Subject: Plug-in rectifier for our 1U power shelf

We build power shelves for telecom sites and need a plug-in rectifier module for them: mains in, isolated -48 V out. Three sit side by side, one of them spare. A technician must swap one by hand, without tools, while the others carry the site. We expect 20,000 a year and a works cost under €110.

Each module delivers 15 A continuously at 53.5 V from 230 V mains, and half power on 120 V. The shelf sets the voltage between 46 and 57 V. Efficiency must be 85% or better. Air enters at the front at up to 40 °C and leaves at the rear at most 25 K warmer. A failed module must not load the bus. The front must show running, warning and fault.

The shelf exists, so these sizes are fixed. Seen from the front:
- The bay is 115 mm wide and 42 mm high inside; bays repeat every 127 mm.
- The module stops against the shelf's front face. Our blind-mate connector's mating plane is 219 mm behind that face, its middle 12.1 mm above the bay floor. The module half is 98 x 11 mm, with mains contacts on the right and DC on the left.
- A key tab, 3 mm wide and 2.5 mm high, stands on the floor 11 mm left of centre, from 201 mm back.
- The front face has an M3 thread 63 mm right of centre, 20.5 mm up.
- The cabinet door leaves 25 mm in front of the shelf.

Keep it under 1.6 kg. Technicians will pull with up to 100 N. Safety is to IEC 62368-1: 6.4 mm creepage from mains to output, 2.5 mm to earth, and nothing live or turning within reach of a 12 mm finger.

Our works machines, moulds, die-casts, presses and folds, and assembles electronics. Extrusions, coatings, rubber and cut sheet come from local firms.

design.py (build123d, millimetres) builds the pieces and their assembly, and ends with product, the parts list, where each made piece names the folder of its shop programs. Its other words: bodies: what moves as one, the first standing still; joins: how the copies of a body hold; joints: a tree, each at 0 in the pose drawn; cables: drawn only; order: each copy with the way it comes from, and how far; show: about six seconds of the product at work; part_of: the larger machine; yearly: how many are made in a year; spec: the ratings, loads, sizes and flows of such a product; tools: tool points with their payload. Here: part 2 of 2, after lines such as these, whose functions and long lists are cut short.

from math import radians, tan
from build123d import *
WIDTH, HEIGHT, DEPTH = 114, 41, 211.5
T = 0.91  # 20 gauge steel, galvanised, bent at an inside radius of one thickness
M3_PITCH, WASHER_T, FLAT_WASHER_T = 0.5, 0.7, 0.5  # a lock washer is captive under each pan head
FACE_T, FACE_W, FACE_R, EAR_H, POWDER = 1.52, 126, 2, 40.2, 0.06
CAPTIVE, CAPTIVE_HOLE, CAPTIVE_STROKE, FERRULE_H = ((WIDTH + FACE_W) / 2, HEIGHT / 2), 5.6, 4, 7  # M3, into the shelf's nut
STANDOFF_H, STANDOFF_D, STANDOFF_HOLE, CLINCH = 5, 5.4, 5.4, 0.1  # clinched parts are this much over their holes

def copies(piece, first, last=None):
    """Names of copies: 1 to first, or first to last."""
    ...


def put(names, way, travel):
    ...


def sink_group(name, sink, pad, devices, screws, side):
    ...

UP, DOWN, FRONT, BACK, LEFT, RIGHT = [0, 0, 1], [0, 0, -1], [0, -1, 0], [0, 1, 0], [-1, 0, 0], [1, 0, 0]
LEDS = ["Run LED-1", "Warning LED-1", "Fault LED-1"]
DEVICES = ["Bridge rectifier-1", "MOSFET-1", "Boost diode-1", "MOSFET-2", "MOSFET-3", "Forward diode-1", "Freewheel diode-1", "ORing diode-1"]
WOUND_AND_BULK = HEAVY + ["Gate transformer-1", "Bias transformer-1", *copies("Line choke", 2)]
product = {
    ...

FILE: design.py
    "order": [
        {"put": ["Base-1"]},
        put(copies("Standoff", 8), DOWN, 10),
        {"put": ["Liner-1"], "path": [[0, 0, STANDOFF_H - T + 0.3], [0, DEPTH, 0]]},
        {"group": "power board", "steps": [
            {"put": ["Main board-1"]},
            put(WOUND_AND_BULK + copies("Bleed resistor", 2) + ["Rear connector-1"], UP, 40),
            {"group": "card", "steps": [{"put": ["Control card-1"]}, put("Card header-1", RIGHT, 10)]},
            put("@card", UP, 40),
            sink_group("boost stage", "Long heat sink-1", "Long thermal pad-1", DEVICES[:3], copies("Device screw", 3), RIGHT),
            sink_group("forward stage", "Short heat sink-1", "Short thermal pad-1", DEVICES[3:5], copies("Device screw", 4, 5), LEFT),
            sink_group("output stage", "Output heat sink-1", "Long thermal pad-2", DEVICES[5:], copies("Device screw", 6, 8), LEFT),
            put("@boost stage", UP, 40), put("@forward stage", UP, 40), put("@output stage", UP, 40),
            put(copies("Sink screw", 6), DOWN, 10),
            put(copies("Wire saddle", 2), UP, 40)]},
        put("@power board", UP, 50),
        put(["Earth screw-1"] + copies("Board screw", 5) + copies("Connector screw", 2), UP, 45),
        {"group": "front", "steps": [
            {"put": ["Front wall-1"]},
            put(copies("Standoff", 9, 10), FRONT, 10),
            put(["Fan frame-1", "Fan rotor-1"], BACK, 20),
            put(copies("Fan screw", 2, 4), FRONT, 15),
            {"group": "face", "steps": [
                {"put": ["Faceplate-1"]}, put(copies("Earth stud", 2), BACK, 10),
                put(["Captive ferrule-1", "Captive screw-1"], FRONT, 10), put(copies("Bezel", 3), FRONT, 10)]},
            put("@face", FRONT, 15),
            put("Fan screw-1", FRONT, 15),
            put("Handle-1", FRONT, 20),
            put(copies("Handle screw", 2) + copies("Earth nut", 2), BACK, 35),
            {"group": "lamps", "steps": [{"put": ["Lamp board-1"]}, put(LEDS, FRONT, 10)]},
            put("@lamps", BACK, 40),
            put(copies("Board screw", 6, 7), BACK, 30)]},
        put("@front", FRONT, 40),
        put(copies("Case screw", 2), LEFT, 10), put(copies("Case screw", 3, 4), RIGHT, 10),
        put("Rear panel-1", BACK, 30),
        put(copies("Case screw", 5, 6), DOWN, 10),
        {"group": "lid", "steps": [{"put": ["Cover-1"]}, put("Top liner-1", DOWN, 15)]},
        put("@lid", UP, 40),
        put(["Case screw-7", "Case screw-9"], LEFT, 10), put(["Case screw-8", "Case screw-10"], RIGHT, 10),
        put(copies("Case screw", 11, 12), BACK, 10),
    ],
    "show": [
        {"move": {"lock.slide": CAPTIVE_STROKE, "lock.turn": 360 * CAPTIVE_STROKE / M3_PITCH}, "seconds": 2},
        {"light": True, "seconds": 1},
        {"move": {"fan": 2880}, "seconds": 3, "steady": True},
    ],
    "part_of": "-48 V rectifier shelf",
    "spec": {
        "size": [FACE_W, None, HEIGHT], "grams": 1400, "volts": 230, "watts": 890,
        "mates": [["Front wall-1", "fan 40 seat"]],
        "swap": {"pull": FRONT, "grip": "Handle-1", "release": "lock", "tools": False, "undo": ["Captive screw-1"]},
        "air": {"in": FRONT, "watts": 90, "rise": 20},
        "loads": [{"on": "Handle-1", "newtons": 100, "way": FRONT}],
    },
}
